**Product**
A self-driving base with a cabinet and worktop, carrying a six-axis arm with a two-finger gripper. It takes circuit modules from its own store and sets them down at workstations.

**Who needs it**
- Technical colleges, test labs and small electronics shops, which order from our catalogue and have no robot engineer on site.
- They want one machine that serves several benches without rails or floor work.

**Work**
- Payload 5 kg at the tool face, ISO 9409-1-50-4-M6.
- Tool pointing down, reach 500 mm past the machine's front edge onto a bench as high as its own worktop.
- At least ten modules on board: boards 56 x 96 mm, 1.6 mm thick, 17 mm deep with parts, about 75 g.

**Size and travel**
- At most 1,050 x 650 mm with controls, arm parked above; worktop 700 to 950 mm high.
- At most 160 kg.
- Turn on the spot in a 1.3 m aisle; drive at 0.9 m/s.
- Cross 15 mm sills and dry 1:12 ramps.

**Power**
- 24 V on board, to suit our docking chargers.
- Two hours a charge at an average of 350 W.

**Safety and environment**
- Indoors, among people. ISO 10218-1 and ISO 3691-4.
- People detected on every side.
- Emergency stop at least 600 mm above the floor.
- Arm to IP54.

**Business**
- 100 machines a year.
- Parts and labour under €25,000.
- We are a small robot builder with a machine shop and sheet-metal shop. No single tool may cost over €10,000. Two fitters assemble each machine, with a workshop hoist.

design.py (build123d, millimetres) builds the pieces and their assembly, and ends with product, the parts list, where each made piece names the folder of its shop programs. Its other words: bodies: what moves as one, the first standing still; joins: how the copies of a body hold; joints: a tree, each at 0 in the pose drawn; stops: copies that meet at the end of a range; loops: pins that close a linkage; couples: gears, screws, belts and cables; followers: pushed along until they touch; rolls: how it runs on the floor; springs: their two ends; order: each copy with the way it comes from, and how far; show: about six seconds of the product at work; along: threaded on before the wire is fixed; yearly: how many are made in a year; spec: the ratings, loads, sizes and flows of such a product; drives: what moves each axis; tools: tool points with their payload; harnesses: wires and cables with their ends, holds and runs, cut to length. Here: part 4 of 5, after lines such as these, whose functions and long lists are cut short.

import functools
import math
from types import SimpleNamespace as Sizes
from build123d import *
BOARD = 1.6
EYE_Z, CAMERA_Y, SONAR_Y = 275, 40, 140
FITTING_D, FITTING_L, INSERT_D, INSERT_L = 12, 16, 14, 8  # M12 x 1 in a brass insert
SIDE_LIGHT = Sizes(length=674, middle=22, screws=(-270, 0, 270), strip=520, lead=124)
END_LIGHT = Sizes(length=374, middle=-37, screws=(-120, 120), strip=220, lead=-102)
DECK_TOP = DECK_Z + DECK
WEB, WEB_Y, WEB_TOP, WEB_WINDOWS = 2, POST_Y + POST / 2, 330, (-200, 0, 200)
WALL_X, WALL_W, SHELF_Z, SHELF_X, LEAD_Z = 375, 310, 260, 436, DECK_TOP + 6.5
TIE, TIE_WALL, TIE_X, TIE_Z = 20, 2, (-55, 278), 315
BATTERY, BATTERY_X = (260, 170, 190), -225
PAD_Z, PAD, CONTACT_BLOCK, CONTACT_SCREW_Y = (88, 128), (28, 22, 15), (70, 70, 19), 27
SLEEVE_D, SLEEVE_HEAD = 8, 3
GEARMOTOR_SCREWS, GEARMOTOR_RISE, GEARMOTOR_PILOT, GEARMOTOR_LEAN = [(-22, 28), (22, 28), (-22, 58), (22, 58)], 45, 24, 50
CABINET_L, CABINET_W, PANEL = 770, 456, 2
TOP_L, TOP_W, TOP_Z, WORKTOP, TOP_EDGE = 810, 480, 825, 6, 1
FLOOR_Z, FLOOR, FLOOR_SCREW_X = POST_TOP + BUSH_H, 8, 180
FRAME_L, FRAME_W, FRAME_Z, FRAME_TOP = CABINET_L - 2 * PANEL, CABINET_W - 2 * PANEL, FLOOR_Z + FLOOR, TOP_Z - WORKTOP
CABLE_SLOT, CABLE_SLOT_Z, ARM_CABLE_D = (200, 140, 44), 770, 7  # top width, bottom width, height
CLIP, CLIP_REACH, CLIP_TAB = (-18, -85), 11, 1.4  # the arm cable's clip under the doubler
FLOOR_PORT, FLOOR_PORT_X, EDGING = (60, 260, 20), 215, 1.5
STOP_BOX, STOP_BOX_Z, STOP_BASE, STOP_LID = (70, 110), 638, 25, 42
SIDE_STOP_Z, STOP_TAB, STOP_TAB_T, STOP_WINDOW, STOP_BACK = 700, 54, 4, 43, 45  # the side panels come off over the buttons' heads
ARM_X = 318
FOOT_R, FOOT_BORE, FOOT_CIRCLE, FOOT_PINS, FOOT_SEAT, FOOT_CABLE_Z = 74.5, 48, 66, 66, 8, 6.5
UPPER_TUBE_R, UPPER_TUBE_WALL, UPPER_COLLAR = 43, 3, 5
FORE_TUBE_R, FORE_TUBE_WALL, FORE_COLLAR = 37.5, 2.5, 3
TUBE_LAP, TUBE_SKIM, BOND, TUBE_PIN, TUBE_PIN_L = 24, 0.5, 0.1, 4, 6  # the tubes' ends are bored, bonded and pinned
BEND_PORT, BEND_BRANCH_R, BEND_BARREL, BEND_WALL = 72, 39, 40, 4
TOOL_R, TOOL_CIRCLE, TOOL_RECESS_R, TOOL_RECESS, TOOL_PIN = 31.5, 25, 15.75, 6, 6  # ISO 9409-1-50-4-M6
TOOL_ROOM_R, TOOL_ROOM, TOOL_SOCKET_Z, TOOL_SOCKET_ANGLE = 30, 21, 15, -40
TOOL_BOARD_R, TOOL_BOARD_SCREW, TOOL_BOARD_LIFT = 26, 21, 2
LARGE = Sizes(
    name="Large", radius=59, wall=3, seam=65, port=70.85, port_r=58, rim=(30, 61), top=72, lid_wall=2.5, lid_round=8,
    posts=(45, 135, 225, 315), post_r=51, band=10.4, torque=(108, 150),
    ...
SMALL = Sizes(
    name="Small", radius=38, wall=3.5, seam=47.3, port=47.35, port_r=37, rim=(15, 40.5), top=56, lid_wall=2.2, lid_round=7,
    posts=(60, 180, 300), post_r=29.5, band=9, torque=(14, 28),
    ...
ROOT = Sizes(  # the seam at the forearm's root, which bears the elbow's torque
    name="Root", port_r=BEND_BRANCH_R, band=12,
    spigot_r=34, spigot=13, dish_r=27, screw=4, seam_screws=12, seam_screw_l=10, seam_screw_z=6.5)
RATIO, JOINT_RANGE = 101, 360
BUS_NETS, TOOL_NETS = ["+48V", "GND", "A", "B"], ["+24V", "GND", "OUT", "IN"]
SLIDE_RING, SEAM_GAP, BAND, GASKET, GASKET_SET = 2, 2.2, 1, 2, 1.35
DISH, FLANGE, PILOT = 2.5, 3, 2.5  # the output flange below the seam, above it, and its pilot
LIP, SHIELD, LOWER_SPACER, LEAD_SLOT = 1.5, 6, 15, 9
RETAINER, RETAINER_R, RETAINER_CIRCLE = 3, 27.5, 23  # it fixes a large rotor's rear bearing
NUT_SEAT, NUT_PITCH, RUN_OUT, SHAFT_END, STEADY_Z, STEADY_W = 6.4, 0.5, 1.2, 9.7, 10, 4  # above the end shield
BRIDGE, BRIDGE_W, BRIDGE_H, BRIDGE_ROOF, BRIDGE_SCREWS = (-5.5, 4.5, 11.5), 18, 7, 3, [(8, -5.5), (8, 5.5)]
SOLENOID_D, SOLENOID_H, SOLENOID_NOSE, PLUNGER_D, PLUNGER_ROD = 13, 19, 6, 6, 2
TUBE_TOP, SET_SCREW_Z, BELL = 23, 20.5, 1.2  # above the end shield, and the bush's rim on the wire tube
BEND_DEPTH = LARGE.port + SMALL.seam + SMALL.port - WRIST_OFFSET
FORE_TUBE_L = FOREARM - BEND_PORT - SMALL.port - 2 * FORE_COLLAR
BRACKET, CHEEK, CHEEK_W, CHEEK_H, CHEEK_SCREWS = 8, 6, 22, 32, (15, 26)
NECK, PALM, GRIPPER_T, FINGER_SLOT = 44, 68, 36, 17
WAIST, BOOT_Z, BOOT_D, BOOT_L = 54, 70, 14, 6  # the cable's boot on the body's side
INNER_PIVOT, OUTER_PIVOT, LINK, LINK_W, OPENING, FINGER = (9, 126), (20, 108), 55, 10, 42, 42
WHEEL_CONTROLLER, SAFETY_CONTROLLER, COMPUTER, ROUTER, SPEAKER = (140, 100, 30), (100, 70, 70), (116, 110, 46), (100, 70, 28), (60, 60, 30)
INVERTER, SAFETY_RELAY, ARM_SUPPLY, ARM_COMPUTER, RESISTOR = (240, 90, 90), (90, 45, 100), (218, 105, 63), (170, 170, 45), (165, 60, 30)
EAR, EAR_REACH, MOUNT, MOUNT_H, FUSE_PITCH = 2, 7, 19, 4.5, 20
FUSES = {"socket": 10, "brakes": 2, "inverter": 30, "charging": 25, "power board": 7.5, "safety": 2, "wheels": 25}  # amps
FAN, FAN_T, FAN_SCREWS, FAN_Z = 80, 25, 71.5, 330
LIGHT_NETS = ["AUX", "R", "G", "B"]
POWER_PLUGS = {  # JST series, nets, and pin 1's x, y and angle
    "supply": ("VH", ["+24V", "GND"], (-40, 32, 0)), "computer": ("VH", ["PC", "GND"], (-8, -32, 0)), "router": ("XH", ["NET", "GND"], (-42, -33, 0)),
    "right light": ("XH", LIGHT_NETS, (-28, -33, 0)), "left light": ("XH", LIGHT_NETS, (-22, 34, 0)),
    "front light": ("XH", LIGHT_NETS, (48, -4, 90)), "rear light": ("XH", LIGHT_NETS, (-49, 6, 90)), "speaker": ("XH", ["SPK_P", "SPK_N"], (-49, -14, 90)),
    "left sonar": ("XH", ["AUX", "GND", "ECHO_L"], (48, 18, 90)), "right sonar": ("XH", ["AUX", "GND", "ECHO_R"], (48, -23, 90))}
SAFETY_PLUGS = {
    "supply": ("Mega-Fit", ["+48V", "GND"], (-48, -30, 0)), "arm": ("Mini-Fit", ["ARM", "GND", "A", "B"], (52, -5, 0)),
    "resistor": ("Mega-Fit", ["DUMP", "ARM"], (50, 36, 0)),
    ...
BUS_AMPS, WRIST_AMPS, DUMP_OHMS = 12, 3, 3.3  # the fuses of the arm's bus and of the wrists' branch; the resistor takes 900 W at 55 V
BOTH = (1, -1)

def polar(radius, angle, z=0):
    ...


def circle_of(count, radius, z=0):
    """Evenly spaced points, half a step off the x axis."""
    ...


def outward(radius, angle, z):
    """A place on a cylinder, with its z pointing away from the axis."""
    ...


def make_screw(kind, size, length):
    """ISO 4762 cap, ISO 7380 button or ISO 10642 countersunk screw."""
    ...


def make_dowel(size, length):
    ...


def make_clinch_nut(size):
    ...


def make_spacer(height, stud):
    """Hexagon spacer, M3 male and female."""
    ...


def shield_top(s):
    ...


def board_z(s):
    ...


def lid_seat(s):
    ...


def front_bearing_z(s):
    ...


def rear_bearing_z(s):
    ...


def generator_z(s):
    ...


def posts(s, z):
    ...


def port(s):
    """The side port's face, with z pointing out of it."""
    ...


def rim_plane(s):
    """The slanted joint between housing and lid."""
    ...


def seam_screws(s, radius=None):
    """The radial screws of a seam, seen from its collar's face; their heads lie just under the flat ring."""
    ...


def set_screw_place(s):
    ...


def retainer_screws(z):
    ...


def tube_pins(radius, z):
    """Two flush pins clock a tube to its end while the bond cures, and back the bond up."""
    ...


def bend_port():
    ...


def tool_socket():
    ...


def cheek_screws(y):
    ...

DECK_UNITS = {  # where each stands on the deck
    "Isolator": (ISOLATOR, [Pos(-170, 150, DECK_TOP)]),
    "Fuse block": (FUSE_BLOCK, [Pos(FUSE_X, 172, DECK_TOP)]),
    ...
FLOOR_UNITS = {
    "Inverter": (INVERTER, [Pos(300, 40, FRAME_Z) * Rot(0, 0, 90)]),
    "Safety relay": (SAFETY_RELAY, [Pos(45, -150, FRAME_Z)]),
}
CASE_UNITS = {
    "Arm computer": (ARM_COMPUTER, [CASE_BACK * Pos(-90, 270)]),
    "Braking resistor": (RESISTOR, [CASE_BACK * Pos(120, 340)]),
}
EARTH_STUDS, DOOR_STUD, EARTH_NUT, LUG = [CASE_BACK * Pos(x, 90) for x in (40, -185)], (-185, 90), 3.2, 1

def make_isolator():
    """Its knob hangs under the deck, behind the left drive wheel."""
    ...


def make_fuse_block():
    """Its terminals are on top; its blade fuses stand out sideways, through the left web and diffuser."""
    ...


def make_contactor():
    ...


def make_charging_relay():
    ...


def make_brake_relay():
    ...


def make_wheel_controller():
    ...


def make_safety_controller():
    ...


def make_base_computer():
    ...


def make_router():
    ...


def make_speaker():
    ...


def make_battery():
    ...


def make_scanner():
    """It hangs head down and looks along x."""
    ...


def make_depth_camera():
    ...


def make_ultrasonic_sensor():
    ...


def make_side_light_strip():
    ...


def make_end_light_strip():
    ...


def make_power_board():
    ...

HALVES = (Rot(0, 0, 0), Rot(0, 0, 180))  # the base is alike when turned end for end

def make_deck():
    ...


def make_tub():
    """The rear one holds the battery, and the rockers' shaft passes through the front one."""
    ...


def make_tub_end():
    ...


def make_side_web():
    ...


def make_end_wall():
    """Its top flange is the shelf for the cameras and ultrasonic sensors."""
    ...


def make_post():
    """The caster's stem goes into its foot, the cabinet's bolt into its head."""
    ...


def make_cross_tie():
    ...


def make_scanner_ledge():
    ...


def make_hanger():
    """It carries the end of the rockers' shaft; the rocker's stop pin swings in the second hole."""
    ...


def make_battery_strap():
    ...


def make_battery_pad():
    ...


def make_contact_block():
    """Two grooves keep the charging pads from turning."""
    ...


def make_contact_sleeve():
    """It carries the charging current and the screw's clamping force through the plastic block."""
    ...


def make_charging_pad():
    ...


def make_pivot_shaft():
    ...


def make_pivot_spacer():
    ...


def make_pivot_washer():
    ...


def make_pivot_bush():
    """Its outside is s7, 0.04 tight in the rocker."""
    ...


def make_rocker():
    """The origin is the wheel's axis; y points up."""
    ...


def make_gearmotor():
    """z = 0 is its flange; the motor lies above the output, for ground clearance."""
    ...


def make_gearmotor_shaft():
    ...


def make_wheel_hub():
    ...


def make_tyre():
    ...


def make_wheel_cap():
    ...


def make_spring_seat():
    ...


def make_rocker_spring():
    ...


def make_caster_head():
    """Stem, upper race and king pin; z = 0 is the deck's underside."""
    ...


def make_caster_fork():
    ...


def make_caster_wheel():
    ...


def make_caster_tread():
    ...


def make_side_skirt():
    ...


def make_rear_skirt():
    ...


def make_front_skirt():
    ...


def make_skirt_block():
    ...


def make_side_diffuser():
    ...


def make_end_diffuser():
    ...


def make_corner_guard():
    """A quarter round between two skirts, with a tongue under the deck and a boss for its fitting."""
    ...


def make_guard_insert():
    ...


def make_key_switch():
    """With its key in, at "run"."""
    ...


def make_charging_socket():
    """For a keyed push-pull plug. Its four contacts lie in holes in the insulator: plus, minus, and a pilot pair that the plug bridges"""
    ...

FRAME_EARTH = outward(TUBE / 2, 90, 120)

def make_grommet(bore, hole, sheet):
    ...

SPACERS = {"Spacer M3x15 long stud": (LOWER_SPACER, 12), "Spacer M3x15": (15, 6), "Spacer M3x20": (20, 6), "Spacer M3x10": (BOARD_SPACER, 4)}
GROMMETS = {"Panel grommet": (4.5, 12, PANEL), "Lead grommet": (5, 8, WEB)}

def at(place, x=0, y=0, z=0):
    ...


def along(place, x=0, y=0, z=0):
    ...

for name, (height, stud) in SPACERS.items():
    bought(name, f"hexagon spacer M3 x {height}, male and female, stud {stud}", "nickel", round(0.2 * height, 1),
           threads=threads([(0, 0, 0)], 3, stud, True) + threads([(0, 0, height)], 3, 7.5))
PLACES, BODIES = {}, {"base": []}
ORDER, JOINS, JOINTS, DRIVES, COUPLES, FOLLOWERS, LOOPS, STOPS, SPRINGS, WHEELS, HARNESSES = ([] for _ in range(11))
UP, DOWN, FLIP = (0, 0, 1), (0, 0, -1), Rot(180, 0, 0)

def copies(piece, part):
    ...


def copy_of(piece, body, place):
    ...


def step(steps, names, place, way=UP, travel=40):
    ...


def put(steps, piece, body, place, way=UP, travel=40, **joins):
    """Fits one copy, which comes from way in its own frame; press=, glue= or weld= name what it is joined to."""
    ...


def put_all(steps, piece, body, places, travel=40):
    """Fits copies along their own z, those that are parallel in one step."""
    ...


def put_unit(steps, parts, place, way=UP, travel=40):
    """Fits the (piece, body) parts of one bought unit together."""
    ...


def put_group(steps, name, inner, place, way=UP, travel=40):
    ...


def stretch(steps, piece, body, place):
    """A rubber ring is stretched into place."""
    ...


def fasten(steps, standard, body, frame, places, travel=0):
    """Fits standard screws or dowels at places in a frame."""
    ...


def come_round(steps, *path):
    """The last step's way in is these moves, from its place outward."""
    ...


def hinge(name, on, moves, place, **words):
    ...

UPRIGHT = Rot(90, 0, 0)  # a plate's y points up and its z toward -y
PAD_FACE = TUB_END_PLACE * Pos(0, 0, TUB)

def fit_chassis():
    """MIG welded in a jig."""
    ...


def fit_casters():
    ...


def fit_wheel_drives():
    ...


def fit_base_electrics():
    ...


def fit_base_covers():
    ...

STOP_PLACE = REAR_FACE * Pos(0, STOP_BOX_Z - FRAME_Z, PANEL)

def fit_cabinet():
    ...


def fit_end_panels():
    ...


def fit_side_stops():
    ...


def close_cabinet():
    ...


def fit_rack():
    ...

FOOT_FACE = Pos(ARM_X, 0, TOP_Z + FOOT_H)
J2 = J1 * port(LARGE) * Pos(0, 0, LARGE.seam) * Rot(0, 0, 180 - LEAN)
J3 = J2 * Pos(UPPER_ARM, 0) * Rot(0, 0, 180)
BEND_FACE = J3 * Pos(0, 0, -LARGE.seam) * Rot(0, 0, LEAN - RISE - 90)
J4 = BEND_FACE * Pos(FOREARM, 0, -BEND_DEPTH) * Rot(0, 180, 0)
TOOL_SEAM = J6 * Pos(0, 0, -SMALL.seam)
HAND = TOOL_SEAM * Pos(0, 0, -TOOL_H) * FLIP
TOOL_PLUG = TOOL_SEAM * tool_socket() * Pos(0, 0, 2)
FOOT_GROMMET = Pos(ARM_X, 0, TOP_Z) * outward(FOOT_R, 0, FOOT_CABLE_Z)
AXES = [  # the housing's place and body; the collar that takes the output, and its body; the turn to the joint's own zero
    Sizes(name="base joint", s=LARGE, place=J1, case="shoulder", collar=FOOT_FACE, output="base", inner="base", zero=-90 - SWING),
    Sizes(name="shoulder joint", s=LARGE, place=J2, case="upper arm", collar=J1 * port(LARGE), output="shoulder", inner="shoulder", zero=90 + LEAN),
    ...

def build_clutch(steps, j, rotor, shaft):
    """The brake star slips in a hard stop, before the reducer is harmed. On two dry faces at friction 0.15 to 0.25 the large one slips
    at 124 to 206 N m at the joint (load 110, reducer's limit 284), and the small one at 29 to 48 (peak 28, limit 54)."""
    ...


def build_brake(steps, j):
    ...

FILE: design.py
def build_joint(j):
    """The steps that build one joint on the bench."""
    s, n, steps, rotor = j.s, j.s.name, [], f"{j.name} rotor"
    top, bearing = shield_top(s), [(f"{n} bearing inner", rotor), (f"{n} bearing outer", j.case)]

    def z(height):
        return j.place * Pos(0, 0, height)

    j.housing = put(steps, f"{n} housing", j.case, j.place)
    j.stator = put(steps, f"{n} stator", j.case, j.place, travel=90, glue=j.housing)
    put(steps, f"{n} bearing washer", j.case, z(s.gear_z + LIP), travel=90)
    spindle = []
    shaft = put(spindle, f"{n} rotor shaft", rotor, j.place)
    magnets = put(spindle, f"{n} magnet rotor", rotor, z(s.stack[0]), DOWN, 70, glue=shaft)
    front, _ = put_unit(spindle, bearing, z(front_bearing_z(s)), DOWN)
    seat = []
    j.shield = put(seat, f"{n} end shield", j.case, j.place)
    rear, _ = put_unit(seat, bearing, z(rear_bearing_z(s)), DOWN)
    if s is LARGE:
        put(seat, "Bearing retainer", j.case, z(rear_bearing_z(s) - RETAINER), DOWN)
        fasten(seat, "ISO10642 M3x12", j.case, j.place, retainer_screws(top))
    put_group(spindle, f"{j.name} end shield", seat, j.place)  # pressed on by the bearing's inner ring
    JOINS.extend([inner, shaft, "press"] for inner in (front, rear))
    put_group(steps, rotor, spindle, j.place, travel=125)
    put_all(steps, "Spacer M3x15 long stud", j.case, [j.place * Pos(point) for point in posts(s, top)], 50)
    spline = j.collar * Pos(0, 0, s.seam)
    gear = [copy_of(f"{n} gear case", j.case, j.place), copy_of(f"{n} gear output", j.output, spline),
            copy_of(f"{n} wave generator", rotor, z(generator_z(s)))]
    step(steps, gear, j.place, DOWN)
    JOINS.append([gear[2], shaft, "press"])
    fasten(steps, f"ISO4762 M{s.screw}x{s.gear_screw_l}", j.case, j.place,
           [Pos(p) * FLIP for p in circle_of(s.gear_screws, s.gear_circle, s.gear_z - s.gear_ring)])
    output = []
    flange = put(output, f"{n} output flange", j.output, j.collar)
    put(output, f"{n} shaft seal", j.output, j.collar * Pos(0, 0, FLANGE + PILOT), press=flange)
    j.tube = put(output, f"{n} wire tube", j.output, j.collar * Pos(0, 0, -1), glue=flange)  # it cures once the steady bearing has centred it
    put_group(steps, f"{j.name} output", output, j.place, DOWN, 120)
    fasten(steps, f"ISO4762 M{s.screw}x{s.output_screw_l}", j.output, j.collar,
           [Pos(p) * FLIP for p in circle_of(s.output_screws, s.output_circle, -DISH)])
    put(steps, f"{n} slide ring", j.output, j.collar, DOWN)
    clock(steps, s, flange, j.output, j.collar)
    build_clutch(steps, j, rotor, shaft)
    put_unit(steps, [(f"{n} steady inner", j.output), (f"{n} steady outer", rotor)], z(top + STEADY_Z))
    build_brake(steps, j)
    j.board = put(steps, f"{n} drive board", j.case, z(board_z(s)))
    put_all(steps, f"Spacer M3x{s.upper_spacer}", j.case, [j.place * Pos(point) for point in posts(s, board_z(s) + BOARD)])
    put(steps, f"{n} magnet ring", j.output, z(top))
    fasten(steps, "ISO4026 M3x3", j.output, z(top), [set_screw_place(s)], 4)  # only 0.1 N m, for the tube's thin wall; the ring bears no load
    j.last = put(steps, f"{n} bell mouth", j.output, z(top + TUBE_TOP), press=j.tube)
    way = 1 if j.inner == j.case else -1  # the range is the controller's, which also keeps the links apart
    hinge(j.name, j.inner, j.output if way > 0 else j.case, z(s.gear_z - s.gear_ring / 2), range=[j.zero - JOINT_RANGE, j.zero + JOINT_RANGE])
    hinge(rotor, j.case, rotor, j.place)
    COUPLES.append({"follows": rotor, "drive": j.name, "ratio": way * RATIO, "between": [gear[2], gear[0] if way < 0 else gear[1]], "unit": True})
    DRIVES.append({"joint": j.name, "by": [j.stator, magnets], "rated": s.torque[0], "peak": s.torque[1], "speed": 180, "brake": True})
    return steps


def clock(steps, s, male, body, face):
    """The pin in a spigot that finds the collar's notch."""
    pin, = fasten(steps, "ISO2338 3x8", body, face, [outward(s.port_r - BAND - 8.5, 0, -s.seam_screw_z)])
    JOINS.append([pin, male, "press"])


def close_seam(s, body, face, steps=ORDER):
    fasten(steps, f"ISO10642 M{s.screw}x{s.seam_screw_l}", body, face, seam_screws(s))
    stretch(steps, f"{s.name} flat ring", body, face * Pos(0, 0, -s.band))


def fit_tube(name, body, radius, collar_h, ends, mount=None):
    """ends: the piece, seam and face of each."""
    steps, (_, seam, start) = [], ends[0]
    tube = put(steps, name, body, start * Pos(0, 0, collar_h))
    if mount:
        put(steps, "Tie mount", body, start * mount, (1, 0, 0), 80, glue=tube)
    for piece, s, face in ends:
        end = put(steps, piece, body, face, DOWN, glue=tube)
        pins = fasten(steps, f"ISO2338 {TUBE_PIN}x{TUBE_PIN_L}", body, face, tube_pins(radius - TUBE_PIN_L - 0.1, collar_h))
        JOINS.extend([pin, end, "press"] for pin in pins)
        clock(steps, s, end, body, face)
    put_group(ORDER, name.lower(), steps, start)
    close_seam(seam, body, start)


def fit_shoulder(base, shoulder):
    """The first two joints are joined on the bench, where a driver reaches all round their seam, and go onto the foot as one."""
    steps = build_joint(base)
    put_group(steps, shoulder.name, build_joint(shoulder), shoulder.collar)
    close_seam(shoulder.s, shoulder.inner, shoulder.collar, steps)
    put_group(ORDER, base.name, steps, base.collar)
    close_seam(base.s, base.inner, base.collar)


def fit_joint(j):
    """The other joints go on by their side ports."""
    face = j.place * port(j.s)
    put_group(ORDER, j.name, build_joint(j), face, DOWN)
    close_seam(j.s, j.inner, face)


def fit_arm():
    foot = Pos(ARM_X, 0, TOP_Z)
    put(ORDER, "Foot", "base", foot)
    put(ORDER, "Foot grommet", "base", FOOT_GROMMET, press="Foot-1")
    fasten(ORDER, "ISO4762 M8x30", "base", foot, circle_of(4, FOOT_CIRCLE, FOOT_SEAT))
    fit_shoulder(*AXES[:2])
    fit_tube("Upper tube", "upper arm", UPPER_TUBE_R, UPPER_COLLAR, [("Upper tube end", LARGE, joint * port(LARGE)) for joint in (J2, J3)])
    fit_joint(AXES[2])
    put(ORDER, "Elbow bend", "forearm", BEND_FACE, DOWN)
    close_seam(LARGE, "forearm", BEND_FACE)
    chord = math.sqrt((FORE_TUBE_R - FORE_TUBE_WALL) ** 2 - (MOUNT / 2) ** 2)
    mount = outward(chord, 0, FORE_TUBE_L - 2 * TUBE_LAP) * Rot(0, 180, 0)
    ends = [("Forearm root", ROOT, BEND_FACE * bend_port()), ("Forearm tube end", SMALL, J4 * port(SMALL))]
    fit_tube("Forearm tube", "forearm", FORE_TUBE_R, FORE_COLLAR, ends, mount)
    for j in AXES[3:]:
        fit_joint(j)
    put(ORDER, "Wire bush", "hand", TOOL_SEAM * Pos(0, 0, -DISH), DOWN, press=AXES[-1].tube)
    steps, floor = [], TOOL_SEAM * Pos(0, 0, -TOOL_ROOM)
    put(steps, "Tool flange", "hand", TOOL_SEAM)
    put_all(steps, "Tool board washer", "hand", [floor * Pos(point) for point in circle_of(2, TOOL_BOARD_SCREW)])
    put(steps, "Tool board", "hand", floor * Pos(0, 0, TOOL_BOARD_LIFT))
    fasten(steps, "ISO7380 M3x8", "hand", floor, circle_of(2, TOOL_BOARD_SCREW, TOOL_BOARD_LIFT + BOARD), 35)
    put(steps, "Tool socket", "hand", TOOL_SEAM * tool_socket())
    put_group(ORDER, "tool flange", steps, TOOL_SEAM, DOWN)
    close_seam(SMALL, "hand", TOOL_SEAM)
    for j in AXES:
        s = j.s
        step(ORDER, [copy_of(f"{s.name} lid gasket", j.case, j.place * rim_plane(s).location)], j.place, travel=50)
        put(ORDER, f"{s.name} lid", j.case, j.place, travel=50)
        fasten(ORDER, "ISO7380 M3x8", j.case, j.place, posts(s, lid_seat(s) + 2), 25)


def fit_gripper():
    steps = []
    bracket = put(steps, "Gripper bracket", "hand", HAND)
    pin, = fasten(steps, "ISO2338 6x12", "hand", HAND, [(TOOL_CIRCLE, 0, -5)])
    JOINS.append([pin, bracket, "press"])
    put_group(ORDER, "gripper bracket", steps, HAND)
    fasten(ORDER, "ISO7380 M6x16", "hand", HAND, circle_of(4, TOOL_CIRCLE, BRACKET), 45)
    parts, across = [copy_of("Gripper body", "hand", HAND)], Rot(0, -90, 0)
    parts.append(copy_of("Gripper boot", "hand", HAND * outward(WAIST / 2, 90, BOOT_Z)))
    for half, name in zip(HALVES, ("right", "left")):
        drive, guide, finger = f"{name} drive link", f"{name} guide link", f"{name} finger"
        inner, outer = (HAND * half * Pos(0, *pivot) * Rot(-OPENING, 0, 0) for pivot in (INNER_PIVOT, OUTER_PIVOT))
        tip = inner * Pos(0, 0, LINK) * Rot(OPENING, 0, 0)
        parts += [copy_of("Drive link", drive, inner), copy_of("Guide link", guide, outer), copy_of("Finger", finger, tip),
                  copy_of("Finger pad", finger, tip)]
        hinge(drive if name == "left" else "grip", "hand", drive, inner * across, **({"range": [-OPENING, 80 - OPENING]} if name == "right" else {}))
        hinge(guide, "hand", guide, outer * across)
        hinge(finger, drive, finger, tip * across)
        LOOPS.append({"between": [finger, guide], "at": at(outer, z=LINK), "axis": along(outer, 1, 0, 0)})
    step(ORDER, parts, HAND)
    fasten(ORDER, "ISO7380 M4x12", "hand", HAND, cheek_screws(NECK / 2 + CHEEK + 0.05))
    put(ORDER, "Tool plug", "hand", TOOL_PLUG, travel=15)
    COUPLES.append({"follows": "left drive link", "drive": "grip", "ratio": 1, "between": ["Drive link-2", "Drive link-1"], "unit": True})
    DRIVES.append({"joint": "grip", "by": ["Gripper body-1", "Drive link-1"], "rated": 4.4, "peak": 4.4, "speed": 70, "brake": True})


fit_chassis()
fit_casters()
fit_wheel_drives()
fit_base_electrics()
fit_base_covers()
fit_cabinet()
fit_end_panels()
fit_side_stops()
fit_arm()
fit_gripper()
close_cabinet()
fit_rack()


# ---------------------------------------------------------------- wiring
# 24 V: battery (switched on by the key), isolator, fuse block. Its seven ways: charging socket (10 A) and charging pads (25 A), each dead
#   until a charger's own 26 to 30 V close its relay; brake relay (2 A); inverter (30 A); wheel drives (25 A, through two contactors in series,
#   to the two-channel controller and both gear motors, 10 A each and 16 A for 3 s); power board (7.5 A: computer, router, light strips, speaker
#   and ultrasonic sensors); safety controller (2 A: scanners, contactor coils, the wheel controller's logic and encoders, and the cabinet's
#   safety relay with the stop box and the two side buttons).
# Wheel brakes: the brake relay passes the wheel controller's outputs, which die with the contactors. The key's last position throws it over
#   to its own fuse, which frees both brakes whatever the controllers do; its mirror contact then keeps the contactors open.
# 5 V: the base computer's USB ports feed the cameras. 230 V: inverter to the arm supply, 3 A.
# 48 V: arm supply to the safety board, which makes 12 V for computer and fan and switches the arm's bus (12 A; 3 A behind the elbow's fuse).
#   The bus goes from drive board to drive board through the hollow joints; each board feeds its motor and brake, and the tool board makes
#   24 V for the gripper.
# Data: the router joins both computers, both scanners and the safety controller.
# Stops: the safety controller reads wheel speed, the mirror contacts of contactors and relays, and the charging socket's pilot pair: with a plug
#   in, the base stands, and without one the socket's relay is held open. It lets either base or arm move, over two channels each way.
#   The cabinet's safety relay reads the three stop buttons, and passes a stop on to the safety controller over the stop link.
# The controllers keep the arm under 570 W in all, its base joint under 25 N m (the parked base skids at 33 on a wet floor) and the moment at
#   its foot under 120 N m (casters lift at 131). They lower its speed with reach and load, so that it stops in 0.5 s within these: the base
#   joint does 180 deg/s up to 4 kg m2, and 80 stretched out with 5 kg. The stop relay cuts the bus after 1.5 s.
# The base brakes at 1.3 m/s2, which dry tyres pass down a 1:12 ramp too, and takes sills at 0.3 m/s.

FREE_LENGTHS = {  # from each end or hold to the next
    "Battery lead": [225], "Main feed": [205], "Pad lead": [265], "Charging lead": [190, 110, 270], "Wheel feed": [165], "Contactor link": [120],
    "Switched wheel feed": [200], "Inverter feed": [670], "Power board feed": [260], "Safety feed": [325], "Computer feed": [145],
    "Router feed": [195], "Speaker lead": [265, 105], "Right light lead": [125, 125], "Left light lead": [280, 180], "Front light lead": [160, 85],
    "Rear light lead": [220, 215, 165, 70], "Left sonar lead": [275], "Left camera cable": [265], "Contactor coil 1": [225],
    "Right sonar lead": [275], "Right camera cable": [225], "Contactor coil 2": [130], "Front scanner cable": [145],
    "Rear scanner cable": [425, 81, 380], "Power board data": [175], "Wheel data": [225], "Router link": [205], "Earth wire": [170],
    "Arm computer feed": [170], "Safety board data": [200], "Base joint motor leads": [70], "Base joint brake leads": [29],
    "Shoulder joint motor leads": [70], "Shoulder joint brake leads": [29], "Elbow joint motor leads": [70], "Elbow joint brake leads": [29],
    "Wrist joint 1 motor leads": [65], "Wrist joint 1 brake leads": [27], "Wrist joint 2 motor leads": [65], "Wrist joint 2 brake leads": [27],
    "Wrist joint 3 motor leads": [65], "Wrist joint 3 brake leads": [27], "Shoulder joint bus": [255], "Elbow joint bus": [460],
    "Wrist joint 1 bus": [494, 131], "Wrist joint 2 bus": [210], "Wrist joint 3 bus": [204], "Tool bus": [135, 27], "Tool socket leads": [30],
    "Gripper cable": [138], "Arm cable": [325, 208, 32, 210], "Charging inhibit": [225], "Charging socket leads": [125, 285, 210, 225, 155, 230],
    "Left wheel cable": [335], "Right wheel cable": [335], "Key leads": [145, 140, 80, 160, 195, 255, 185], "Front scanner network": [320, 83, 200],
    "Safety network": [410], "Wheel speed cable": [235], "Stop link": [575], "Interlock cable": [415], "Arm network": [595], "Mains lead": [200, 275],
    "Door earth": [325], "Frame earth": [180], "Arm feed": [170], "Arm socket wires": [160], "Interlock wires": [260], "Resistor lead": [165],
    "Fan lead": [140], "Arm stop cable": [330, 290], "Arm computer network": [395], "Stop box cable": [53, 540, 135, 275],
    "Rear scanner network": [160, 370], "Socket relay lead": [185, 190], "Brake outputs": [260], "Brake relay feed": [235, 245],
    "Left brake cable": [190, 270], "Right brake cable": [135, 240], "Thermostat lead": [150],
    "Left stop lead": [730], "Right stop lead": [465],
}
CASES = {piece: size for piece, (size, _) in (DECK_UNITS | FLOOR_UNITS | CASE_UNITS).items()} | {"Battery": BATTERY, "Arm supply": ARM_SUPPLY}
FUSE_WAYS = {name: (FUSE_PITCH * (k - (len(FUSES) - 1) / 2), -31) for k, name in enumerate(FUSES)}
MOUNT_FACES = {  # where tie mounts stick, and before which piece
    "Deck-1": (Pos(0, 0, DECK_TOP), "Battery-1"), "Side web-2": (Pos(0, WEB_Y) * UPRIGHT, "Power board-1"),
    "Cabinet floor-1": (Pos(0, 0, FRAME_Z), "Inverter-1")}
CORE_COLOURS = ("brown", "blue", "black", "white", "grey", "pink", "green", "yellow")
USB, NETWORK = {"kind": "USB cable", "d": 4, "amps": 0.5}, {"kind": "Cat6", "d": 6}
HEAVY_CONTACTS = {"amps": 13, "mm2": 1.5}  # Micro-Fit+, and Mini-Fit with high-current contacts


def place_of(copy):
    piece, number = copy.rsplit("-", 1)
    return PLACES[piece][int(number) - 1]


def socket(copy, by, place, **words):
    """An end on a copy; the wires leave along the place's z."""
    place = place_of(copy) * place
    return {"on": copy, "by": by, "at": at(place), "out": along(place, *UP), "row": along(place, 1), **words}


def terminal(copy, by, x, y, turn=0, **words):
    """An end on top of a unit's case."""
    return socket(copy, by, Pos(x, y, CASES[copy.rsplit("-", 1)[0]][2]) * Rot(0, 0, turn), **words)


def header(board, number, **words):
    return {"board": board, "ref": f"J{number}", **words}


def power_header(name):
    return header("Power board-1", [*POWER_PLUGS, "usb"].index(name) + 1, keyed="label")


def safety_header(name, **words):
    return header("Safety board-1", [*SAFETY_PLUGS, "usb"].index(name) + 1, keyed="label", **words)


def tie(x, y, d, turn=0, on="Deck-1"):
    """A tie mount that holds a bundle d across."""
    face, before = MOUNT_FACES[on]
    place, steps = face * Pos(x, y) * Rot(0, 0, turn), []
    mount = put(steps, "Tie mount", "base", place, glue=on)
    if on == "Deck-1" and abs(x - TIE_X[0]) < TIE:
        come_round(steps, (0, 0, 40), (TIE, 0, 0), (0, 0, 200))
    ORDER.insert([later.get("put") for later in ORDER].index([before]), *steps)
    return {"tie": mount, "at": at(place, z=MOUNT_H + d / 2 + 0.2), "along": along(place, 1)}


def overhead(number, y, way=(0, -1, 0)):
    """A tie that holds a 6 mm cable under one of the cross ties."""
    return {"tie": f"Cross tie-{number}", "at": [TIE_X[number - 1], y, TIE_Z - TIE / 2 - 3.2], "along": list(way)}


def gland(copy, z=1):
    return {"by": copy, "at": at(place_of(copy), z=z), "along": along(place_of(copy), *DOWN)}


def points(frame, *way):
    return [at(frame, *point) for point in way]


def pair(size, amps, nets=("+24V", "GND")):
    return [(net, f"{size} {colour}", amps) for net, colour in zip(nets, ("red", "black"))]


def cable(kind, d, nets, amps, colours=CORE_COLOURS, pins="12345678"):
    return {"kind": kind, "d": d, "cores": [[net, pin, pin, colour, amps] for net, pin, colour in zip(nets, pins, colours)]}


def harness(name, after, start, way, end, leads, **run):
    """One run from end to end past points and holds. leads: a cable, or (net, size, amps) of each single wire from pin 1 on."""
    lengths, holds = iter(FREE_LENGTHS.get(name, [0] * 9)), {}
    via = ["a", next(lengths)]
    for item in way:
        if isinstance(item, dict):
            holds[key := f"hold {len(holds) + 1}"] = item
        via += [key, next(lengths)] if isinstance(item, dict) else [list(item)]
    entry = {"name": name, "after": after, "ends": {"a": start, "b": end}, "holds": holds, "runs": [{"via": via + ["b"], **run}]}
    if isinstance(leads, dict):
        entry["cables"] = [{**leads, "from": "a", "to": "b"}]
    else:
        entry["wires"] = [[net, f"a.{pin}", f"b.{pin}", size, amps] for pin, (net, size, amps) in enumerate(leads, 1)]
    HARNESSES.append(entry)
    return entry


def branch(entry, start, way, end, wires, **run):
    """One more run, from an end or a hold of a harness to a further end: c, then d."""
    key, span = "abcd"[len(entry["ends"])], len(entry["holds"]) + len(entry["runs"])
    entry["ends"][key] = end
    entry["runs"].append({"via": [start, FREE_LENGTHS.get(entry["name"], [0] * 9)[span], *map(list, way), key], **run})
    entry["wires"] = entry.get("wires", []) + wires


def between(start, first, end, last, leads):
    """Single wires between two ends, from these pins on."""
    return [[net, f"{start}.{first + k}", f"{end}.{last + k}", size, amps] for k, (net, size, amps) in enumerate(leads)]


def fused(way):
    return terminal("Fuse block-1", "ferrule", *FUSE_WAYS[way], pitch=9)


def coil_wires(coil):
    """A coil's pair, and its mirror contact's."""
    return pair("AWG20", 0.1, (coil, "GND")) + [(f"{coil}_{net}", f"AWG20 {colour}", 0.02) for net, colour in (("TEST", "white"), ("OPEN", "blue"))]


def contact_wires(name):
    """The safety controller's test pulses to a contact, and back."""
    return [(f"{name}_{net}", f"AWG24 {colour}", 0.02) for net, colour in (("TEST", "yellow"), ("BACK", "green"))]


def side_terminal(by, y):
    """An end on the safety controller's inner end face."""
    return socket("Safety controller-1", by, Pos(0, y) * outward(SAFETY_CONTROLLER[0] / 2, 180, 55) * Rot(0, 0, 90), keyed="coding pins")


SOCKET_MOUTH, SOCKET_BACK = Pos(0, 0, 12), Pos(0, 0, -10) * FLIP
FITTING_LEADS = Pos(-4, 0, -FITTING_L) * FLIP * Rot(0, 0, 90)  # they leave just above the deck


def wire_base_power():
    done, heavy, wheels = "Ultrasonic sensor-2", pair("10 mm2 silicone", 34), pair("4 mm2 silicone", 16)

    def poles(copy, x, y=0, turn=90):
        return terminal(copy, "ferrule", x, y, turn, pitch=12)

    harness("Battery lead", done, terminal("Battery-1", "SB50", 90, 20), [(-140, 45, 310), (-166, 122, 280)], poles("Isolator-1", 0, -14, 0), heavy)
    harness("Main feed", done, poles("Isolator-1", 0, 14, 0), [(-155, 168, 254), (-68, 187, 258)], poles("Fuse block-1", -34, 17, 0), heavy)
    back = PAD_FACE * Pos(0, sum(PAD_Z) / 2, -SLEEVE_HEAD)
    pads = {"on": "Contact block-1", "by": "ring M4", "at": at(back), "out": along(back, 1, 0, -2), "row": along(back, *DOWN),
            "after": "@charging contacts",
            "pins": {str(pin): at(PAD_FACE, 0, z, -SLEEVE_HEAD) for pin, z in enumerate(PAD_Z, 1)}}
    charging = pair("6 mm2 silicone", 20)
    harness("Pad lead", done, pads, [(375, 20, 115), (352, 12, 160), (352, -8, 235), (335, -18, 268)], poles("Charging relay-1", -18), charging,
            cover="braid")
    harness("Charging lead", done, poles("Charging relay-1", 18),
            [(308, 34, 262), (285, 62, 205), tie(235, 64, 9), tie(140, 102, 9), (20, 104, 176), (-18, 115, 247)], fused("charging"), charging, cover="braid")
    harness("Charging inhibit", done, terminal("Safety controller-1", "ferrule", -14, 24, pitch=5), [(226, 108, 268), (295, 8, 272)],
            terminal("Charging relay-1", "ferrule", 0, 0, 90, pitch=8), coil_wires("INHIBIT"), cover="sleeve")
    inlet = harness("Charging socket leads", "Charging socket-1", socket("Charging socket-1", "lead", FITTING_LEADS),
                    [(-390, 238, 163), (-356, 205, 166), tie(-334, 176, 4, -30), (-270, 182, 180), (-190, 204, 255), tie(-100, 280, 5, on="Side web-2"),
                     tie(100, 280, 5, on="Side web-2"), (190, 195, 298), (236, 150, 290)],
                    terminal("Safety controller-1", "pluggable 3.81 6", 0, 2, keyed="coding pins", fitted_in_place=True), contact_wires("PILOT"),
                    cover="sleeve")
    branch(inlet, "hold 1", [(-308, 160, 205), (-295, 150, 255)], poles("Charging relay-2", -18), between("a", 3, "c", 1, pair("AWG16 PTFE", 8)))
    branch(inlet, "hold 2", [(-190, 200, 284), (-250, 155, 272)], terminal("Charging relay-2", "ferrule", 0, 0, 90, pitch=8),
           between("b", 3, "d", 1, coil_wires("INHIBIT2")), cover="sleeve")
    harness("Socket relay lead", done, poles("Charging relay-2", 18),
            [(-236, 165, 258), (-218, 193, 195), tie(-170, 195, 3.5), (-122, 184, 200), (-94, 150, 252)], fused("socket"), pair("AWG16 PTFE", 8))
    harness("Wheel feed", done, fused("wheels"), [(48, 141, 262), (92, 142, 265)], poles("Contactor-1", -18), wheels)
    harness("Contactor link", done, poles("Contactor-1", 18), [(118, 178, 260), (152, 178, 260)], poles("Contactor-2", 18), wheels)
    harness("Switched wheel feed", done, poles("Contactor-2", -18), [(157, 128, 262), (100, 62, 250)], poles("Wheel controller-1", 50, -28), wheels)
    motor = cable("8x0.34 screened robot cable", 8, ("M+", "M+", "M-", "M-", "+5V", "GND", "ENC_A", "ENC_B"), 0.3)
    for core in motor["cores"][:4]:  # two cores and contacts share each pole
        core[3:] = f"{core[3]} 1.0 mm2", 5
    brake_ways = ([(-78, -182, 265), (-78, -125, 298), overhead(1, -80, (1, 2, 0)), (-30, 0, 275), (-28, 34, 215)],
                  [(-72, -160, 270), overhead(1, -115, (1, 2, 0)), (-32, -58, 275), (-28, -38, 205)])

    def outlet(number, side, z):
        return socket(f"Gearmotor-{number}", "mould", Pos(0, GEARMOTOR_RISE) * outward(30, 90 - side * (GEARMOTOR_LEAN + 25), z))

    for k, (side, name) in enumerate(zip(BOTH, ("Left", "Right")), 1):
        harness(f"{name} wheel cable", done, terminal("Wheel controller-1", "Mini-Fit 2x4", side * 45, 10, keyed="label", **HEAVY_CONTACTS),
                [(32, side * 50, 258), (-22, side * 66, 240)], outlet(k, side, -108), motor)
        harness(f"{name} brake cable", done, terminal("Brake relay-1", "ferrule", -2, -12 * side, pitch=5), brake_ways[k - 1], outlet(k, side, -145),
                cable("2x0.34 robot cable", 4.6, (f"BRAKE{k}+", f"BRAKE{k}-"), 0.3))
    harness("Brake outputs", done, terminal("Wheel controller-1", "pluggable 3.81 4", -12, 36), [(26, -24, 240), (-5, -115, 255), (-46, -160, 245)],
            terminal("Brake relay-1", "ferrule", 17, 12, pitch=5),
            [(net, f"AWG22 {colour}", 0.3) for net, colour in zip(("BRAKE1+", "BRAKE1-", "BRAKE2+", "BRAKE2-"), CORE_COLOURS)], cover="sleeve")
    harness("Brake relay feed", done, fused("brakes"),
            [(-64, 122, 250), (-74, 60, 210), tie(-79, -30, 4, -90), (-92, -125, 190), (-102, -170, 240), (-92, -192, 242)],
            terminal("Brake relay-1", "ferrule", -20, -12, pitch=5), pair("AWG20", 0.7), cover="sleeve")
    harness("Inverter feed", done, fused("inverter"), [(-42, 135, 278), (150, 112, 300), (FLOOR_PORT_X, 105, FLOOR_Z), (222, 112, 500), (275, 128, 535)],
            terminal("Inverter-1", "SB50", 95, 0, 90), pair("6 mm2 silicone", 14), cover="braid")
    harness("Power board feed", done, fused("power board"), [(2, 122, 250), (132, 45, 228)], power_header("supply"), pair("AWG18", 3))
    harness("Safety feed", done, fused("safety"), [(28, 122, 275), (208, 104, 275)], terminal("Safety controller-1", "ferrule", -36, 24, pitch=5),
            pair("AWG20", 1.2))
    key = harness("Key leads", "Key switch-1", socket("Key switch-1", "lead", FITTING_LEADS),
                  [(390, -238, 163), (350, -205, 166), tie(325, -160, 3, 120), (285, -85, 167), tie(240, -68, 3, 180), tie(165, -68, 3, 180),
                   (105, -96, 170), tie(20, -110, 3, 180), (-45, -120, 195), (-78, -150, 242)],
                  terminal("Brake relay-1", "ferrule", -19, 12, pitch=4), pair("AWG26", 0.04, ("+24V", "FREE")))
    branch(key, "hold 4", [(-35, -108, 205), (-110, -60, 285)], terminal("Battery-1", "pluggable 3.81 2", 90, -40),
           between("a", 3, "c", 1, pair("AWG26", 0.02, ("ON+", "ON-"))))
    branch(key, "hold 2", [(272, -48, 178), (266, 30, 208)], side_terminal("pluggable 3.81 2", -18), between("b", 3, "d", 1, contact_wires("BRAKED")))

def wire_base_signals():
    done = "Ultrasonic sensor-2"
    harness("Computer feed", done, power_header("computer"), [(177, -48, 238), (168, -92, 245)],
            terminal("Base computer-1", "pluggable 5.08 2", -40, 38), pair("AWG20", 1.3, ("PC", "GND")))
    harness("Router feed", done, power_header("router"), [(135, -52, 225), (92, -132, 235)], terminal("Router-1", "pluggable 3.81 2", 30, 20),
            pair("AWG22", 0.3, ("NET", "GND")))
    harness("Speaker lead", done, power_header("speaker"), [(122, -24, 212), (60, -90, 198), tie(-45, -135, 2.4)],
            socket("Speaker-1", "lead", outward(SPEAKER[0] / 2, 0, 16)),
            pair("AWG24", 0.4, POWER_PLUGS["speaker"][1]), cover="twisted")
    lights = {
        "right": ("Side light strip-1", [(150, -52, 205), (126, -85, 175), tie(122, -112, 3, 90), (124, -215, 163)]),
        "left": ("Side light strip-2", [(160, 52, 205), (120, 88, 172), (20, 92, 168), tie(-45, 114, 3), (-105, 125, 168), (-122, 190, 165),
                                        (-124, 215, 163)]),
        "front": ("End light strip-1", [(248, -12, 202), tie(310, -102, 3), (374, -102, LEAD_Z)]),
        "rear": ("End light strip-2", [(118, 8, 210), (10, 4, 200), tie(-40, 0, 3), (-80, 25, 168), (-85, 95, 168), tie(-165, 102, 3),
                                       tie(-325, 102, 3), (-374, 102, LEAD_Z)])}
    for name, (strip, way) in lights.items():
        lead = Pos((SIDE_LIGHT if "Side" in strip else END_LIGHT).lead, 6, 2) * Rot(-90, 0, 0)
        harness(f"{name.capitalize()} light lead", strip, power_header(f"{name} light") | {"fitted_in_place": True}, way, socket(strip, "lead", lead),
                [(net, f"AWG26 {colour}", 0.2) for net, colour in zip(LIGHT_NETS, ("black", "red", "green", "blue"))], cover="sleeve")
    for k, (side, name) in enumerate(zip(BOTH, ("left", "right")), 1):
        back = outward(12, 180, 17)
        harness(f"{name.capitalize()} sonar lead", done, power_header(f"{name} sonar"),
                [(250, side * 28, 225), (325, side * 105, 268), (380, side * SONAR_Y, 277)],
                socket(f"Ultrasonic sensor-{k}", "mould", back), cable("3x0.14 cable", 3.5, POWER_PLUGS[f"{name} sonar"][1], 0.05))
        harness(f"{name.capitalize()} camera cable", done, terminal("Base computer-1", "USB-A", 42, 22 + side * 14),
                [(262, side * 14 - 105, 278), (345, side * CAMERA_Y - 12, 284)],
                socket(f"Depth camera-{k}", "USB-C", back * Rot(0, 0, 90)), USB)
        harness(f"Contactor coil {k}", done, terminal("Safety controller-1", "ferrule", 22 * k - 14, 24, pitch=5),
                [(208, 126 + 20 * k, 300 - 16 * k), (58 + 60 * k, 160, 300 - 16 * k)],
                terminal(f"Contactor-{k}", "ferrule", 0, 0, 90, pitch=8), coil_wires(f"COIL{k}"), cover="sleeve")
    scanner = cable("6x0.25 screened cable", 6, ("+24V", "GND", "OSSD1", "OSSD2", "FIELD1", "FIELD2"), 0.25)
    scanners = {  # the socket on the safety controller and the way from it; the same for the router
        "Front": (32, [(280, 168, 280), (318, 168, 268)],
                  (10, 15), [(75, -145, 255), (200, -105, 305), (268, -85, 303), overhead(2, -40, (0, 1, 0)), overhead(2, 40, (0, 1, 0)), (300, 125, 255)]),
        "Rear": (-32, [(250, 88, 290), (10, 92, 312), overhead(1, 40), overhead(1, -40), (-120, -115, 295), (-290, -140, 268)],
                 (-35, -17), [(12, -186, 262), overhead(1, -140, (0, 1, 0)), (-100, -95, 270), (-295, -145, 242)])}
    for k, (name, (x, way, port, data_way)) in enumerate(scanners.items(), 1):
        harness(f"{name} scanner cable", done, terminal("Safety controller-1", "pluggable 3.81 6", x, -20, keyed="coding pins"), way,
                socket(f"Scanner-{k}", "mould", outward(52, 180, 260)), scanner)
        harness(f"{name} scanner network", done, terminal("Router-1", "RJ45", *port), data_way,
                socket(f"Scanner-{k}", "mould", outward(52, 180, 240)), NETWORK)
    harness("Safety network", done, terminal("Safety controller-1", "RJ45", -32, 2), [(238, 95, 288), (180, 10, 292), (62, -122, 265)],
            terminal("Router-1", "RJ45", -10, 15), NETWORK)
    harness("Wheel speed cable", done, side_terminal("pluggable 3.81 8", 12), [(224, 48, 226), (170, 22, 260), (108, 14, 252)],
            terminal("Wheel controller-1", "pluggable 3.81 8", 12, -28),
            cable("8x0.14 screened cable", 5.5, ("LEFT_A", "LEFT_B", "RIGHT_A", "RIGHT_B", "HALT", "READY", "+24V", "GND"), 0.15))
    harness("Power board data", done, terminal("Base computer-1", "USB-A", 2, 30), [(207, -98, 272), (209, -42, 262)], power_header("usb"), USB)
    harness("Wheel data", done, terminal("Base computer-1", "USB-A", -40, 5), [(153, -128, 280), (92, -58, 270)],
            terminal("Wheel controller-1", "USB-B", -45, -20), USB)
    harness("Router link", done, terminal("Base computer-1", "RJ45", -30, -30), [(152, -176, 278), (80, -181, 268)],
            terminal("Router-1", "RJ45", 5, -17), NETWORK)
    harness("Stop link", done, terminal("Safety controller-1", "pluggable 3.81 4", 0, -20),
            [(255, 125, 285), (225, 60, 322), (FLOOR_PORT_X - 10, -50, 372), (180, -140, 470), (115, -152, 525)],
            terminal("Safety relay-1", "pluggable 3.81 4", 28, 0, 90, keyed="coding pins"),
            cable("4x0.34 cable", 6, ("+24V", "GND", "STOP1", "STOP2"), 0.1))
    harness("Interlock cable", done, terminal("Safety controller-1", "pluggable 3.81 8", 31, 2, keyed="coding pins"),
            [(238, 160, 295), (FLOOR_PORT_X + 10, 70, FLOOR_Z), (240, -10, 450), (238, -32, 510)],
            socket("Interlock socket-1", "M12 8", SOCKET_MOUTH, keyed="A-coded, and the network X-coded"),
            cable("8x0.14 cable", 5, SAFETY_PLUGS["interlock"][1], 0.02))
    harness("Arm network", done, terminal("Router-1", "RJ45", -30, 15),
            [(45, -146, 290), (185, -112, 315), (FLOOR_PORT_X + 5, -95, FLOOR_Z + 10), (250, -70, 560)], socket("Network socket-1", "M12 8", SOCKET_MOUTH),
            NETWORK)


def lug(copy, size, face):
    """A ring terminal on a face; its wire leaves along y."""
    return {"on": copy, "by": f"ring M{size}", "at": at(face), "out": along(face, 0, 1), "row": along(face, *UP)}


def wire_mains():
    done, earth = "Safety relay-1", [("PE", "1.5 mm2 green-yellow", 0)]
    mains = cable("3x0.75 cable", 6, ("L", "N", "PE"), 3, ("brown", "blue", "green-yellow"))

    def stud(number, turn=0):
        return lug(f"Earth nut-{number}", 4, place_of(f"Earth nut-{number}") * Pos(0, 0, EARTH_NUT) * Rot(0, 0, turn))

    harness("Mains lead", done, terminal("Inverter-1", "C13", -20, -10),
            [(298, 26, 535), (230, 55, 532), gland("Cable gland-2", 7), (60, 45, 515), (-20, -12, 485)],
            terminal("Arm supply-1", "ferrule", 90, -25, 90, pitch=8), mains)
    harness("Earth wire", done, terminal("Arm supply-1", "ferrule", 60, 35), [(-62, 55, 462), (-48, 140, 485)], stud(1), earth)
    harness("Door earth", done, stud(3), [(-272, 135, 500), (-280, 35, 530), (-272, -65, 500)], stud(5, 180), earth)
    harness("Frame earth", "@frame", terminal("Inverter-1", "ferrule", -105, -25), [(325, -82, 488), (322, -112, 455), (330, -120, 402)],
            lug("Front rail-1", 5, place_of("Front rail-1") * FRAME_EARTH), earth)


def wire_cabinet():
    done, stops = "Safety relay-1", ("TEST1", "REAR1", "TEST2", "REAR2", "+24V", "RESET")
    harness("Arm feed", done, terminal("Arm supply-1", "ferrule", 90, 25, 90, pitch=8), [(-30, 45, 495), (-14, 100, 532)], safety_header("supply"),
            pair("AWG14 silicone", 12.5, ("+48V", "GND")))
    harness("Arm socket wires", done, safety_header("arm", **HEAVY_CONTACTS), [(88, 95, 562), (105, 25, 560)],
            socket("Arm socket-1", "solder", SOCKET_BACK, pitch=2.6), bus_wires(HEAVY_BUS, BUS_AMPS, "ARM"))
    harness("Interlock wires", done, safety_header("interlock"), [(22, 90, 528), (85, -25, 526)],
            socket("Interlock socket-1", "solder", SOCKET_BACK, pitch=1.4),
            [(net, f"AWG26 {colour}", 0.02) for net, colour in zip(SAFETY_PLUGS["interlock"][1], CORE_COLOURS)], cover="sleeve")
    harness("Resistor lead", done, safety_header("resistor"), [(84, 92, 616), (76, 95, 685)], terminal("Braking resistor-1", "lead", 40, 0),
            pair("AWG16 silicone", 4, SAFETY_PLUGS["resistor"][1]))
    harness("Thermostat lead", done, safety_header("thermostat"), [(54, 110, 620), (46, 108, 690)], terminal("Braking resistor-1", "lead", 10, 0),
            pair("AWG24 silicone", 0.02, SAFETY_PLUGS["thermostat"][1]))
    harness("Fan lead", done, safety_header("fan"), [(102, 115, 586), (132, 72, 612)],
            socket("Fan-1", "lead", Pos(28, 0) * outward(FAN / 2, 90, FAN_T / 2)), pair("AWG24", 0.2, SAFETY_PLUGS["fan"][1]))
    harness("Arm computer feed", done, safety_header("computer"), [(-40, 90, 560), (-98, 78, 566)],
            terminal("Arm computer-1", "pluggable 5.08 2", 60, -60), pair("AWG20", 2, SAFETY_PLUGS["computer"][1]))
    harness("Safety board data", done, safety_header("usb"), [(-36, 62, 598), (-98, 52, 618)], terminal("Arm computer-1", "USB-A", 60, -5), USB)
    harness("Arm stop cable", done, terminal("Safety relay-1", "pluggable 3.81 8", 0, 0, 90),
            [(60, -146, 535), (160, -135, 535), (212, -100, 500), gland("Cable gland-1", 7), (85, -40, 495), (58, 80, 524)],
            safety_header("stop", fitted_in_place=True), cable("8x0.25 cable", 6, SAFETY_PLUGS["stop"][1], 0.1))
    harness("Arm computer network", done, socket("Network socket-1", "mould", SOCKET_BACK), [(40, -50, 605), (-140, 25, 584)],
            terminal("Arm computer-1", "RJ45", 15, -50, fitted_in_place=True), NETWORK)
    harness("Stop box cable", "@rear wall", socket("Stop box base-1", "lead", outward(STOP_BOX[1] / 2 + 16, 90, STOP_BASE - 9)),
            [at(STOP_PLACE, 0, 98, 19), gland("Panel grommet-1"), (-350, -40, 735), (-345, -150, 560), (-310, -160, 390),
             tie(-240, -160, 4.5, on="Cabinet floor-1"), tie(-110, -160, 4.5, on="Cabinet floor-1"), (-45, -156, 420), (-15, -152, 520)],
            terminal("Safety relay-1", "pluggable 3.81 6", -28, 0, 90, fitted_in_place=True), cable("6x0.14 cable", 4.5, stops, 0.1))
    side_stops = {  # the terminals' y on the safety relay, and the way to them
        "Left": (-10, [(330, 140, 685), (338, 0, 640), (320, -130, 580), (180, -190, 560), (33, -178, 545)]),
        "Right": (10, [(322, -145, 690), (300, -150, 640), (180, -165, 590), (35, -148, 545)])}
    for k, (name, (y, way)) in enumerate(side_stops.items(), 1):
        harness(f"{name} stop lead", "Stop nut-2", socket(f"Side stop-{k}", "lead", Pos(0, 0, -STOP_BACK) * FLIP), way,
                terminal("Safety relay-1", "ferrule", -14, y, 90, pitch=5),
                cable("4x0.14 cable", 4, ("TEST1", f"{name.upper()}1", "TEST2", f"{name.upper()}2"), 0.1))


HEAVY_BUS, LIGHT_BUS = "AWG16 PTFE flex", "AWG22 PTFE flex"  # loose, fine-stranded and slippery, to share a joint's twist


def bus_wires(size, amps, plus="+48V"):
    return pair(size, amps, (plus, "GND")) + [(net, f"AWG26 PTFE flex {colour}", 0.05) for net, colour in (("A", "white"), ("B", "blue"))]


def down_the_tube(j, number=1):
    """From a plug of the drive board over the wire tube's mouth and out through the output."""
    s, mouth, (x, y, _) = j.s, shield_top(j.s) + TUBE_TOP, j.s.plugs[number - 1]
    return points(j.place, (x / 2, y / 2, s.top - 7), (0, 0, mouth), (0, 0, 0), (0, 0, -s.seam))


def out_of_the_port(j):
    """From the drive board past its flat and round the motor's barrel to the side port."""
    s, wall = j.s, j.s.radius - j.s.wall
    return points(j.place, (0.75 * wall, 0, s.top - 9), (0.9 * wall, 0, board_z(s) + 2), (s.radius, 0, shield_top(s) + 4), (s.radius + 1, 0, s.seat - 2))


def bus_end(j, number):
    """A plug on a drive board, and the way out of its joint. The plug at a side port draws out through it, so a joint comes off by itself."""
    end = header(j.board, number, fitted_in_place=number != 2, **(HEAVY_CONTACTS if j.s is LARGE and number <= 2 else {}))
    return end, out_of_the_port(j) if number == 2 else down_the_tube(j, number)


def wire_arm():
    for j in AXES:
        s, name = j.s, j.name.capitalize()
        lead = Rot(0, 0, s.lead_angle) * Pos(s.lead_r + 1, 0, s.stack[1] + s.winding)
        harness(f"{name} motor leads", j.last, socket(j.stator, "lead", lead * Rot(0, 0, 90)),
                points(j.place, *[polar(s.lead_r + 7, s.lead_angle, z) for z in (shield_top(s), board_z(s), s.top - 12)]),
                header(j.board, 3, fitted_in_place=True),
                [(net, f"{'AWG16' if s is LARGE else 'AWG22'} silicone {colour}", 9 if s is LARGE else 2.4)
                 for net, colour in zip("UVW", ("red", "yellow", "black"))])
        coil, plug = polar(s.pin_r, s.brake_angle), s.plugs[3]
        harness(f"{name} brake leads", j.last, socket(j.solenoid, "lead", Pos(0, 0, BRIDGE_H + SOLENOID_H)),
                [at(j.place, (coil[0] + plug[0]) / 2, (coil[1] + plug[1]) / 2, shield_top(s) + 35)],
                header(j.board, 4), pair("AWG28 silicone", 0.1, ("COIL", "BRAKE")))
    base, shoulder, elbow, *wrists = AXES
    bend = points(BEND_FACE, (5, 0, -BEND_DEPTH / 2), (BEND_PORT, 0, -BEND_DEPTH))
    mount = place_of("Tie mount-1")
    bend.append({"tie": "Tie mount-1", "at": at(mount, z=MOUNT_H + 1.9), "along": along(mount, 1), "after": "@forearm tube"})
    links = [(base, 2, shoulder, 1, [], bus_wires(HEAVY_BUS, BUS_AMPS)), (shoulder, 2, elbow, 2, [], bus_wires(HEAVY_BUS, BUS_AMPS)),
             (elbow, 5, wrists[0], 2, bend, bus_wires(LIGHT_BUS, WRIST_AMPS, "WRIST>+48V")),
             *((inner, 1, outer, 2, [], bus_wires(LIGHT_BUS, WRIST_AMPS)) for inner, outer in zip(wrists, wrists[1:]))]
    for inner, leaves, outer, enters, middle, wires in links:
        (start, way_out), (end, way_in) = bus_end(inner, leaves), bus_end(outer, enters)
        harness(f"{outer.name.capitalize()} bus", "@" + outer.name, start, way_out + middle + way_in[::-1], end, wires, cover="braid")
    harness("Tool bus", "@tool flange", header(wrists[2].board, 1, fitted_in_place=True), [*down_the_tube(wrists[2])[:-1], gland("Wire bush-1", 3)],
            header("Tool board-1", 1, after="Tool socket-1"), bus_wires(LIGHT_BUS, 0.4), cover="braid")
    harness("Tool socket leads", "Tool socket-1", socket("Tool socket-1", "lead", Pos(0, 0, -6.5) * FLIP * Rot(0, 0, 90)),
            [at(TOOL_SEAM, 13, -8, -9)], header("Tool board-1", 2),
            [(net, f"AWG26 silicone {colour}", 0.6) for net, colour in zip(TOOL_NETS, CORE_COLOURS)])
    harness("Gripper cable", "Tool plug-1", socket("Tool socket-1", "M8 8", outward(14, 0, 12), drawn="Tool plug-1"),
            points(HAND, (32, 42, 40), (12, 62, 72)),
            socket("Gripper boot-1", "mould", Pos(0, 0, BOOT_L)), cable("4x0.14 cable", 4, TOOL_NETS, 0.6, ("grey", "red", "blue", "yellow"), "5874"))
    strip = FOOT_GROMMET * Pos(0, 0, -34)
    clip = place_of("Cable clip-1") * Pos(0, CLIP_REACH, ARM_CABLE_D / 2 + 1.5)
    way = [(245, 8, 600), (225, -60, 740), {"by": "Cable clip-1", "at": at(clip), "along": [1, 0, 0]}, (CABINET_L / 2, -62, CABLE_SLOT_Z + 10),
           (430, -30, 803), gland("Foot grommet-1", -2)]
    hybrid = cable("4x0.34 screened light grey cable", ARM_CABLE_D, BUS_NETS, 0.05)
    for core in hybrid["cores"][:2]:
        core[3:] = f"{core[3]} 1.5 mm2", BUS_AMPS
    entry = harness("Arm cable", "@base joint", socket("Arm socket-1", "M12 power 4", SOCKET_MOUTH), way,
                    {"by": "strip", "on": "Foot-1", "at": at(strip), "along": along(strip, *DOWN)}, hybrid)
    end, way_out = bus_end(base, 1)
    branch(entry, "b", [at(FOOT_FACE, 10, 0, -14), *way_out[::-1]], end, between("b", 1, "c", 1, bus_wires(HEAVY_BUS, BUS_AMPS)))


wire_base_power()
wire_base_signals()
wire_mains()
wire_cabinet()
wire_arm()

if __name__ == "__main__":
    assembly = Compound(children=[
        *copies("Deck", make_deck()),  # Deck
        *copies("Tub", make_tub()),  # Tub
        *copies("Tub end", make_tub_end()),  # Tub end
        *copies("Clinch nut M5", make_clinch_nut(5)),  # Clinch nut M5
        *copies("Hanger", make_hanger()),  # Hanger
        *copies("Post", make_post()),  # Post
        *copies("Side web", make_side_web()),  # Side web
        *copies("Clinch nut M4", make_clinch_nut(4)),  # Clinch nut M4
        *copies("Scanner ledge", make_scanner_ledge()),  # Scanner ledge
        *copies("End wall", make_end_wall()),  # End wall
        *copies("Clinch nut M3", make_clinch_nut(3)),  # Clinch nut M3
        *copies("Cross tie", make_cross_tie()),  # Cross tie
        *copies("Caster head", make_caster_head()),  # Caster head
        *copies("Caster fork", make_caster_fork()),  # Caster fork
        *copies("Caster wheel", make_caster_wheel()),  # Caster wheel
        *copies("Caster tread", make_caster_tread()),  # Caster tread
        *copies("Rocker", make_rocker()),  # Rocker
        *copies("Pivot bush", make_pivot_bush()),  # Pivot bush
        *copies("Dowel 10x24", make_dowel(10, 24)),  # Dowel 10x24
        *copies("Gearmotor", make_gearmotor()),  # Gearmotor
        *copies("Gearmotor shaft", make_gearmotor_shaft()),  # Gearmotor shaft
        *copies("Button screw M6x30", make_screw("ISO7380", 6, 30)),  # Button screw M6x30
        *copies("Wheel hub", make_wheel_hub()),  # Wheel hub
        *copies("Tyre", make_tyre()),  # Tyre
        *copies("Wheel cap", make_wheel_cap()),  # Wheel cap
        *copies("Button screw M6x16", make_screw("ISO7380", 6, 16)),  # Button screw M6x16
        *copies("Spring seat", make_spring_seat()),  # Spring seat
        *copies("Cap screw M5x16", make_screw("ISO4762", 5, 16)),  # Cap screw M5x16
        *copies("Cap screw M5x12", make_screw("ISO4762", 5, 12)),  # Cap screw M5x12
        *copies("Rocker spring", make_rocker_spring()),  # Rocker spring
        *copies("Pivot spacer", make_pivot_spacer()),  # Pivot spacer
        *copies("Pivot shaft", make_pivot_shaft()),  # Pivot shaft
        *copies("Pivot washer", make_pivot_washer()),  # Pivot washer
        *copies("Button screw M8x16", make_screw("ISO7380", 8, 16)),  # Button screw M8x16
        *copies("Battery", make_battery()),  # Battery
        *copies("Battery strap", make_battery_strap()),  # Battery strap
        *copies("Battery pad", make_battery_pad()),  # Battery pad
        *copies("Button screw M5x8", make_screw("ISO7380", 5, 8)),  # Button screw M5x8
        *copies("Isolator", make_isolator()),  # Isolator
        *copies("Button screw M4x6", make_screw("ISO7380", 4, 6)),  # Button screw M4x6
        *copies("Fuse block", make_fuse_block()),  # Fuse block
        *copies("Contactor", make_contactor()),  # Contactor
        *copies("Charging relay", make_charging_relay()),  # Charging relay
        *copies("Brake relay", make_brake_relay()),  # Brake relay
        *copies("Wheel controller", make_wheel_controller()),  # Wheel controller
        *copies("Safety controller", make_safety_controller()),  # Safety controller
        *copies("Base computer", make_base_computer()),  # Base computer
        *copies("Router", make_router()),  # Router
        *copies("Speaker", make_speaker()),  # Speaker
        *copies("Spacer M3x10", make_spacer(*SPACERS["Spacer M3x10"])),  # Spacer M3x10
        *copies("Power board", make_power_board()),  # Power board
        *copies("Button screw M3x8", make_screw("ISO7380", 3, 8)),  # Button screw M3x8
        *copies("Contact block", make_contact_block()),  # Contact block
        *copies("Charging pad", make_charging_pad()),  # Charging pad
        *copies("Contact sleeve", make_contact_sleeve()),  # Contact sleeve
        *copies("Cap screw M4x30", make_screw("ISO4762", 4, 30)),  # Cap screw M4x30
        *copies("Cap screw M5x30", make_screw("ISO4762", 5, 30)),  # Cap screw M5x30
        *copies("Lead grommet", make_grommet(*GROMMETS["Lead grommet"])),  # Lead grommet
        *copies("Scanner", make_scanner()),  # Scanner
        *copies("Button screw M5x12", make_screw("ISO7380", 5, 12)),  # Button screw M5x12
        *copies("Depth camera", make_depth_camera()),  # Depth camera
        *copies("Button screw M3x6", make_screw("ISO7380", 3, 6)),  # Button screw M3x6
        *copies("Ultrasonic sensor", make_ultrasonic_sensor()),  # Ultrasonic sensor
        *copies("Corner guard", make_corner_guard()),  # Corner guard
        *copies("Guard insert", make_guard_insert()),  # Guard insert
        *copies("Key switch", make_key_switch()),  # Key switch
        *copies("Charging socket", make_charging_socket()),  # Charging socket
        *copies("Side skirt", make_side_skirt()),  # Side skirt
        *copies("Skirt block", make_skirt_block()),  # Skirt block
        *copies("Front skirt", make_front_skirt()),  # Front skirt
        *copies("Side light strip", make_side_light_strip()),  # Side light strip
        *copies("Side diffuser", make_side_diffuser()),  # Side diffuser
        *copies("Button screw M4x8", make_screw("ISO7380", 4, 8)),  # Button screw M4x8
        *copies("End light strip", make_end_light_strip()),  # End light strip
        *copies("End diffuser", make_end_diffuser()),  # End diffuser
        *copies("Rear skirt", make_rear_skirt()),  # Rear skirt
